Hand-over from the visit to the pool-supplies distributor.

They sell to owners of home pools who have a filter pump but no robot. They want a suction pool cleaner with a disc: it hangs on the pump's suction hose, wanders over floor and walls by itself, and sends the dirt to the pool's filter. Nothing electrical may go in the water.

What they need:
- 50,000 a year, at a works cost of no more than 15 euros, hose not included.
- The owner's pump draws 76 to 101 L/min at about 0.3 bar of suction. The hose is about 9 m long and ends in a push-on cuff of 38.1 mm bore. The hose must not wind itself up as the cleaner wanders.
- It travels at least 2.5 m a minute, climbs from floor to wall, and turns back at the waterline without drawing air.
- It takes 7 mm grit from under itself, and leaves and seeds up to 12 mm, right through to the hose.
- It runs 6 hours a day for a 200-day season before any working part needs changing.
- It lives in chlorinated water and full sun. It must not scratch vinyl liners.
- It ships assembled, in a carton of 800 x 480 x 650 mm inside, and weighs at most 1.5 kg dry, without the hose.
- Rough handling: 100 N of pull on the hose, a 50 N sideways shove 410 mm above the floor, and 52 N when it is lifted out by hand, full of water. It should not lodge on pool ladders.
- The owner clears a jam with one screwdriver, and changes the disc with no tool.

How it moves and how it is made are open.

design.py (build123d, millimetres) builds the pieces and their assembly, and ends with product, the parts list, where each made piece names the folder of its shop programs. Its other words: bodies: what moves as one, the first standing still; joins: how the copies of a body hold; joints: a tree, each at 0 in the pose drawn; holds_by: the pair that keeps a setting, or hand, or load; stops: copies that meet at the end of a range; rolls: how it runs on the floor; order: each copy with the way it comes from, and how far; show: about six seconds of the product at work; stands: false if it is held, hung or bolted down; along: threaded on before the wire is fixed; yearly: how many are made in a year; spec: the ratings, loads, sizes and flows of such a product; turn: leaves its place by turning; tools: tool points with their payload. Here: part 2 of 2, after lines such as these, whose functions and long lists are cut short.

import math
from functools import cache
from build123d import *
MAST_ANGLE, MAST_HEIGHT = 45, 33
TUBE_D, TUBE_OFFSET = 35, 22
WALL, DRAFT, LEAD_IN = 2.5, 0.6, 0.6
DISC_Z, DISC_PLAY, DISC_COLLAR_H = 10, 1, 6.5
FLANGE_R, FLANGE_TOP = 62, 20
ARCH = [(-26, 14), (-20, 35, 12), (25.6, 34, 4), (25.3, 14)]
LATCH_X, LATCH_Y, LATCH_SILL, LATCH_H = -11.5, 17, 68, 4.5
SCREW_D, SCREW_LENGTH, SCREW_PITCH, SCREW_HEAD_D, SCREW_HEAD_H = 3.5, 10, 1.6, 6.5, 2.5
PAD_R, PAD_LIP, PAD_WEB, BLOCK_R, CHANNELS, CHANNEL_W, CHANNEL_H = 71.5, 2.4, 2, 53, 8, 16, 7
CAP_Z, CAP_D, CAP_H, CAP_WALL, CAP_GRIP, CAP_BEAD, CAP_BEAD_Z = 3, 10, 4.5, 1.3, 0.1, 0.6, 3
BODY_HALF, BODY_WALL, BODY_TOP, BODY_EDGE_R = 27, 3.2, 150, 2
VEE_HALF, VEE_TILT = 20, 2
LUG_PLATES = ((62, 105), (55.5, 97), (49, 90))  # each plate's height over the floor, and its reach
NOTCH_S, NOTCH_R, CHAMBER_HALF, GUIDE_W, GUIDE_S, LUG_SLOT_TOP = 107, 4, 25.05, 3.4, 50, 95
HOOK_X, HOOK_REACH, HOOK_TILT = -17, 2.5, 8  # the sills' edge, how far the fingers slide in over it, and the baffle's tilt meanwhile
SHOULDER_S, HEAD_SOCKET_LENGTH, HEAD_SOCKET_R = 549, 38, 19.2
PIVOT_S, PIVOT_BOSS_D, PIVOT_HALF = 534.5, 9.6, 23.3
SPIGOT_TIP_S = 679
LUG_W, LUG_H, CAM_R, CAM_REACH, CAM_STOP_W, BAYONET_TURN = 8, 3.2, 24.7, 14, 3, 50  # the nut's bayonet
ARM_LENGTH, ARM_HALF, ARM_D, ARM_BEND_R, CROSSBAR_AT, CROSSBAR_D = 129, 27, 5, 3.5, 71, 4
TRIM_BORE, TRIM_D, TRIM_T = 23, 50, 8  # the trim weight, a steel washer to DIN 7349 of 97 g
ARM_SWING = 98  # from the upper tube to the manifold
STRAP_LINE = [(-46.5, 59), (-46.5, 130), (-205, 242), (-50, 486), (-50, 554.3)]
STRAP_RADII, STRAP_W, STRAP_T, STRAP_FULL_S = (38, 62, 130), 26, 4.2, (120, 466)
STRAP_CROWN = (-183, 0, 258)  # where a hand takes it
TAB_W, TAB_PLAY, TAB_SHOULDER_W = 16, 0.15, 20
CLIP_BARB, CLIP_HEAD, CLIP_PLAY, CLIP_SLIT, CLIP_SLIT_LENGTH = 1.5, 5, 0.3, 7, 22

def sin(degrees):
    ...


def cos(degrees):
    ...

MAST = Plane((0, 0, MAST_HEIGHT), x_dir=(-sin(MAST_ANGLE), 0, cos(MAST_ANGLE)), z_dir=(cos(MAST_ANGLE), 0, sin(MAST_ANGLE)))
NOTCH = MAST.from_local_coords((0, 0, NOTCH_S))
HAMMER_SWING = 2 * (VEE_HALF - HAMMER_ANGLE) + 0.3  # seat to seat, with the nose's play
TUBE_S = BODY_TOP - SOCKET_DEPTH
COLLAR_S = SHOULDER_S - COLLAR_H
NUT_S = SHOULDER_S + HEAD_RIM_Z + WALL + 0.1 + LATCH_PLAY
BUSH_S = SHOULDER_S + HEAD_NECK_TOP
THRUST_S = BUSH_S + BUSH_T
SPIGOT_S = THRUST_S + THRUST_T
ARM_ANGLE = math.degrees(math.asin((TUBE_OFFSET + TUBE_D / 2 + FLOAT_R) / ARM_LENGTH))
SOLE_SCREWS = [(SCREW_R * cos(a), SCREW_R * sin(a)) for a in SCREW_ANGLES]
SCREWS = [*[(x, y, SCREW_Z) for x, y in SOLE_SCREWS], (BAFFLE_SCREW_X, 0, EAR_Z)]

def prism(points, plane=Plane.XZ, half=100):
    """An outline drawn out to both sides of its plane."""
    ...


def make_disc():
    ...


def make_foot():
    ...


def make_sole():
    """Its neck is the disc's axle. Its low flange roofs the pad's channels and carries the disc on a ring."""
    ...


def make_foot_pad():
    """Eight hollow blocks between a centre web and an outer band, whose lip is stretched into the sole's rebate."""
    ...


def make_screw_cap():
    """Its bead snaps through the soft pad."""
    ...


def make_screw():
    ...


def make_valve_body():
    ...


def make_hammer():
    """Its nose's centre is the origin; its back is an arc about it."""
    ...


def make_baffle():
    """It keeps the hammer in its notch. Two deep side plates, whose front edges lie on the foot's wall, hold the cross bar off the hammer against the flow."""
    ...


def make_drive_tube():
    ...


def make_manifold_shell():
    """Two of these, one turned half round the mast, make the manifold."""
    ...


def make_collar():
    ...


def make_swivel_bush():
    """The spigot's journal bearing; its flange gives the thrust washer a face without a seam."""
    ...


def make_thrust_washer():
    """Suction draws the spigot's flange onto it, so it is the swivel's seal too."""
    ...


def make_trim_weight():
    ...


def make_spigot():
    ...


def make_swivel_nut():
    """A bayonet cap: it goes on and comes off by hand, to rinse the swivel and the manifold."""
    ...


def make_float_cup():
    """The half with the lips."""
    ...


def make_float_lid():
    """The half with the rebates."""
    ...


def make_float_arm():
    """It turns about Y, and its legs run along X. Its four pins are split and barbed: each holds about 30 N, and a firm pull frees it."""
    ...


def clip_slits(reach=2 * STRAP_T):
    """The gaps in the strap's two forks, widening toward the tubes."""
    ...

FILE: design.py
def make_bumper_strap():
    (low_x, start), end = STRAP_LINE[0], STRAP_LINE[-1][1]
    shoulder = (LUG_PLATES[0][0] + WALL / 2 - MAST_HEIGHT + (STRAP_T / 2 - low_x) * cos(MAST_ANGLE)) / sin(MAST_ANGLE)  # on the lug's top plate
    with BuildPart() as strap:
        with BuildSketch(Plane.XZ):
            with BuildLine():
                FilletPolyline(STRAP_LINE, radius=STRAP_RADII)
            trace(line_width=STRAP_T)
        extrude(amount=STRAP_W / 2 + 1, taper=DRAFT)
        mirror(about=Plane.XZ)
        # each tab ends in a fork with a barb on both edges; pinched together, it comes out of its slot
        barb = [(TAB_W / 2 - 0.5, 0), (TAB_W / 2 + CLIP_BARB, CLIP_HEAD - 1), (TAB_W / 2 + CLIP_BARB, CLIP_HEAD), (TAB_W / 2, CLIP_HEAD)]
        edge = [*[(y, start + z) for y, z in barb], (TAB_W / 2, shoulder), (TAB_SHOULDER_W / 2, shoulder), (STRAP_W / 2, STRAP_FULL_S[0]),
                (STRAP_W / 2, STRAP_FULL_S[1]), (TAB_SHOULDER_W / 2, COLLAR_S), (TAB_W / 2, COLLAR_S), *[(y, end - z) for y, z in reversed(barb)]]
        add(prism([*edge, *[(-y, z) for y, z in reversed(edge)]], Plane.YZ, 300), mode=Mode.INTERSECT)
        add(clip_slits(), mode=Mode.SUBTRACT)
    return strap.part


if __name__ == "__main__":
    mast = MAST.location
    arm = mast * Pos(0, 0, PIVOT_S) * Rot(0, 90 - ARM_ANGLE, 0)
    drum = arm * Pos(ARM_LENGTH, 0, 0)
    shell, tube, screw, cap = make_manifold_shell(), make_drive_tube(), make_screw(), make_screw_cap()
    assembly = Compound(children=[
        mast * make_valve_body(),  # Valve body-1
        Location() * make_foot(),  # Foot-1
        mast * Pos(0, 0, NOTCH_S) * Rot(0, HAMMER_SWING / 2 - VEE_TILT, 0) * make_hammer(),  # Hammer-1
        Location() * make_baffle(),  # Baffle-1
        Pos(0, 0, DISC_Z) * make_disc(),  # Disc-1
        Location() * make_sole(),  # Sole-1
        Location() * make_foot_pad(),  # Foot pad-1
        *[Pos(place) * Rot(180, 0, 0) * screw for place in SCREWS],  # Screw
        *[Pos(x, y, CAP_Z) * cap for x, y in SOLE_SCREWS],  # Screw cap
        *[mast * Pos(side * TUBE_OFFSET, 0, TUBE_S) * tube for side in (1, -1)],  # Drive tube
        *[mast * Pos(0, 0, SHOULDER_S) * Rot(0, 0, turn) * shell for turn in (0, 180)],  # Manifold shell
        mast * Pos(0, 0, COLLAR_S) * make_collar(),  # Collar-1
        mast * Pos(0, 0, BUSH_S) * make_swivel_bush(),  # Swivel bush-1
        mast * Pos(0, 0, THRUST_S) * make_thrust_washer(),  # Thrust washer-1
        mast * Pos(0, 0, SPIGOT_S) * make_spigot(),  # Spigot-1
        mast * Pos(0, 0, NUT_S) * make_swivel_nut(),  # Swivel nut-1
        arm * make_float_arm(),  # Float arm-1
        drum * Rot(90, 0, 0) * make_float_cup(),  # Float cup-1
        drum * Rot(-90, 0, 0) * make_float_lid(),  # Float lid-1
        drum * Rot(90, 0, 0) * Pos(0, 0, -TRIM_T / 2) * make_trim_weight(),  # Trim weight-1
        mast * make_bumper_strap(),  # Bumper strap-1
    ])

WHITE, BLUE, NAVY = "#f2f2f5 plastic", "#1e8fc6 plastic", "#141c30 plastic"
# All resins are stabilised against sunlight and chlorine. The TPU is Shore 65 A in the disc, 80 A in the pad and 55 D in the hammer
MADE = {
    "Valve body": ("ASA", WHITE), "Foot": ("ASA", WHITE), "Hammer": ("TPU", WHITE), "Baffle": ("ASA", NAVY),
    "Disc": ("TPU", BLUE), "Sole": ("ASA", NAVY), "Foot pad": ("TPU", NAVY), "Screw cap": ("HDPE", NAVY),
    "Drive tube": ("PVC", BLUE), "Manifold shell": ("ASA", BLUE), "Collar": ("ASA", WHITE),
    "Swivel bush": ("acetal (POM)", WHITE), "Spigot": ("PP", WHITE), "Swivel nut": ("PP", WHITE),
    "Float arm": ("PP", BLUE), "Float cup": ("ASA", WHITE), "Float lid": ("ASA", WHITE), "Bumper strap": ("HDPE", WHITE),
}
UP_MAST, DOWN_MAST, ACROSS, DOWN = MAST.z_dir, -MAST.z_dir, (0, 1, 0), (0, 0, -1)
PIVOT = MAST.from_local_coords((0, 0, PIVOT_S))
HOSE_END = MAST.from_local_coords((0, 0, SPIGOT_TIP_S - 3))
FLOAT_AT = MAST.from_local_coords((ARM_LENGTH * sin(ARM_ANGLE), 0, PIVOT_S - ARM_LENGTH * cos(ARM_ANGLE)))
INLETS = [((-BLOCK_R - 5, 0, CHANNEL_H / 2), CHANNEL_H), ((0, -BODY_HALF, (FLANGE_TOP + ARCH[1][1]) / 2), 12)]  # each with the ball that passes from it to the hose
BEATS, BEAT_SECONDS, BEAT_STEP = 30, 0.2, 10  # 3 m a minute
SHOW = []
for beat in range(1, BEATS + 1):
    done = beat / BEATS
    move = {"hammer": HAMMER_SWING * (beat % 2), "roll": BEAT_STEP * beat, "arm": ARM_SWING * sin(180 * done) ** 2,
            "float": 360 * done, "disc": 120 * done, "swivel": 360 * done}
    SHOW.append({"move": move, "seconds": BEAT_SECONDS, "steady": True})

product = {
    "name": "Twin-tube suction pool cleaner",
    "yearly": 50000,
    "pieces": {
        **{name: {"folder": name.lower().replace(" ", "_"), "material": material, "finish": finish} for name, (material, finish) in MADE.items()},
        "Screw": {"bought": f"thread-forming pan head screw for plastics {SCREW_D} x {SCREW_LENGTH}, A4", "material": "stainless steel 316", "finish": "stainless steel",
                  "threads": [{"male": True, "d": SCREW_D, "pitch": -SCREW_PITCH, "from": (0, 0, 0), "to": (0, 0, -SCREW_LENGTH)}]},
        "Thrust washer": {"bought": "PTFE flat ring DIN 7603 A 39 x 46 x 2", "material": "PTFE", "finish": WHITE},
        "Trim weight": {"bought": "heavy plain washer DIN 7349 23 x 50 x 8", "material": "mild steel S235", "finish": "zinc steel"},  # sealed in dry
    },
    "bodies": {
        "frame": ["Valve body-1"],
        "disc": ["Disc-1"],
        "hammer": ["Hammer-1"],
        "arm": ["Float arm-1"],
        "float": ["Float cup-1", "Float lid-1", "Trim weight-1"],
        "spigot": ["Spigot-1"],
    },
    # Every glued joint is solvent cement.
    "joins": [
        ["Foot-1", "Valve body-1", "glue"],
        ["Foot pad-1", "Sole-1", "snap"],
        *[[f"Screw cap-{n}", "Foot pad-1", "snap"] for n in (1, 2, 3, 4)],
        *[[f"Drive tube-{n}", "Valve body-1", "glue"] for n in (1, 2)],
        *[[f"Drive tube-{n}", f"Manifold shell-{n}", "glue"] for n in (1, 2)],
        ["Manifold shell-1", "Manifold shell-2", "glue"],
        *[["Collar-1", f"Manifold shell-{n}", "glue"] for n in (1, 2)],
        *[["Swivel nut-1", f"Manifold shell-{n}", "snap"] for n in (1, 2)],  # the bayonet's detents
        ["Bumper strap-1", "Valve body-1", "snap"],
        ["Bumper strap-1", "Collar-1", "snap"],
        ["Float cup-1", "Float lid-1", "glue"],
        # the arm's legs spring apart, and its barbed pins click through their holes and turn there
        ["Float arm-1", "Collar-1", "snap"],
        ["Float cup-1", "Float arm-1", "snap"],
        ["Float lid-1", "Float arm-1", "snap"],
    ],
    # No motor, cable or board: the pool's pump draws 76 to 101 L/min through the hose, and the flow throws the hammer from seat to seat.
    "joints": [
        {"name": "disc", "type": "hinge", "on": "frame", "moves": "disc", "at": (0, 0, DISC_Z), "axis": (0, 0, 1)},
        # the hammer has no pin: it rocks on its nose, with 1.5 mm of end play behind it
        {"name": "hammer", "type": "hinge", "on": "frame", "moves": "hammer", "at": NOTCH, "axis": ACROSS, "range": [0, HAMMER_SWING], "holds_by": "load"},
        # in air the float lies on the upper tube; under water its lift of 0.45 N raises the arm to the manifold
        {"name": "arm", "type": "hinge", "on": "frame", "moves": "arm", "at": PIVOT, "axis": ACROSS, "range": [0, ARM_SWING], "holds_by": "load"},
        {"name": "float", "type": "hinge", "on": "arm", "moves": "float", "at": FLOAT_AT, "axis": ACROSS},
        {"name": "swivel", "type": "hinge", "on": "frame", "moves": "spigot", "at": MAST.from_local_coords((0, 0, SPIGOT_S)), "axis": UP_MAST},
    ],
    "stops": [
        {"joint": "hammer", "at": 0, "between": ["Hammer-1", "Valve body-1"]},
        {"joint": "hammer", "at": HAMMER_SWING, "between": ["Hammer-1", "Valve body-1"]},
        {"joint": "arm", "at": 0, "between": ["Float cup-1", "Drive tube-1"]},
        {"joint": "arm", "at": ARM_SWING, "between": ["Float arm-1", "Manifold shell-1"]},
    ],
    "order": [
        {"put": ["Valve body-1"]},
        {"put": ["Foot-1"], "from": DOWN_MAST, "travel": 40},
        {"put": ["Disc-1"], "from": DOWN, "travel": 30},  # the owner stretches it over the pad, with no tool
        {"put": ["Sole-1"], "from": DOWN, "travel": 30},
        {"put": [f"Screw-{n}" for n in (1, 2, 3, 4)], "from": DOWN, "travel": 30},
        {"put": ["Foot pad-1"], "from": DOWN, "travel": 20},
        {"put": [f"Screw cap-{n}" for n in (1, 2, 3, 4)], "from": DOWN, "travel": 15},
        {"put": ["Hammer-1"], "path": [DOWN_MAST * 55, (0, 0, -90)]},
        # the baffle goes in tilted: its fingers hook over the sills of the latch windows, then its heel swings up to the screw's boss
        {"put": ["Baffle-1"], "turn": {"at": (HOOK_X, 0, LATCH_SILL), "axis": ACROSS, "angle": HOOK_TILT}, "path": [(HOOK_REACH, 0, 0), (0, 0, -90)]},
        {"put": ["Screw-5"], "from": DOWN, "travel": 20},
        {"put": ["Bumper strap-1"], "path": [UP_MAST * 45, (0, -60, 0)]},  # the owner bows it in and out with the head in place
        {"put": ["Drive tube-1", "Drive tube-2"], "from": UP_MAST, "travel": 40},
        {"group": "head", "steps": [
            {"put": ["Manifold shell-2"]},
            {"put": ["Manifold shell-1"], "from": MAST.x_dir, "travel": 20},
            {"put": ["Collar-1"], "from": DOWN_MAST, "travel": 50},
            {"put": ["Float arm-1"], "from": DOWN_MAST, "travel": 60},  # its legs are spread 11 mm a side on the way
            {"put": ["Swivel bush-1"], "from": UP_MAST, "travel": 20},
            {"put": ["Thrust washer-1"], "from": UP_MAST, "travel": 20},
            {"put": ["Spigot-1"], "from": UP_MAST, "travel": 20},
            {"put": ["Swivel nut-1"], "turn": {"at": PIVOT, "axis": UP_MAST, "angle": BAYONET_TURN}, "from": UP_MAST, "travel": 80},
        ]},
        {"put": ["@head"], "from": UP_MAST, "travel": 60},
        {"group": "float", "steps": [{"put": ["Float cup-1"]}, *[{"put": [copy], "from": MAST.y_dir, "travel": 20} for copy in ("Trim weight-1", "Float lid-1")]]},
        {"put": ["@float"], "from": MAST.x_dir, "travel": 80},  # between the spread legs
    ],
    "rolls": {"along": (1, 0, 0), "wheels": []},  # it has no wheels: it slides on its pad
    "show": SHOW,
    "stands": False,  # on dry land it leans over; flooded it weighs 1.2 N, and the trimmed float brings that over the middle of the pad
    "tools": [{"on": "Foot pad-1", "at": (0, 0, 0), "payload_kg": 0}],  # the intake mouth; what it picks up goes on to the pool's filter
    "spec": {
        "grams": 1300,
        "size": [700, 420, 525],
        # grit comes in by the pad's channels, leaves and seeds by the side windows; one tube is open with the hammer on either seat; the 0.3 bar is suction
        "flows": [{"of": "water", "bar": 0.3, "in": inlet, "out": HOSE_END, "open": {"hammer": seat}, "bore": bore} for inlet, bore in INLETS for seat in (0, HAMMER_SWING)],
        # a hand's pull on the hose, a shove at the head, and the cleaner lifted out by its strap, full of water and against the disc's drag
        "loads": [{"on": "Spigot-1", "newtons": 100, "way": UP_MAST, "at": HOSE_END}, {"on": "Collar-1", "newtons": 50, "way": ACROSS, "at": PIVOT},
                  {"on": "Bumper strap-1", "newtons": 52, "way": -MAST.x_dir, "at": MAST.from_local_coords(STRAP_CROWN)}],
    },
}
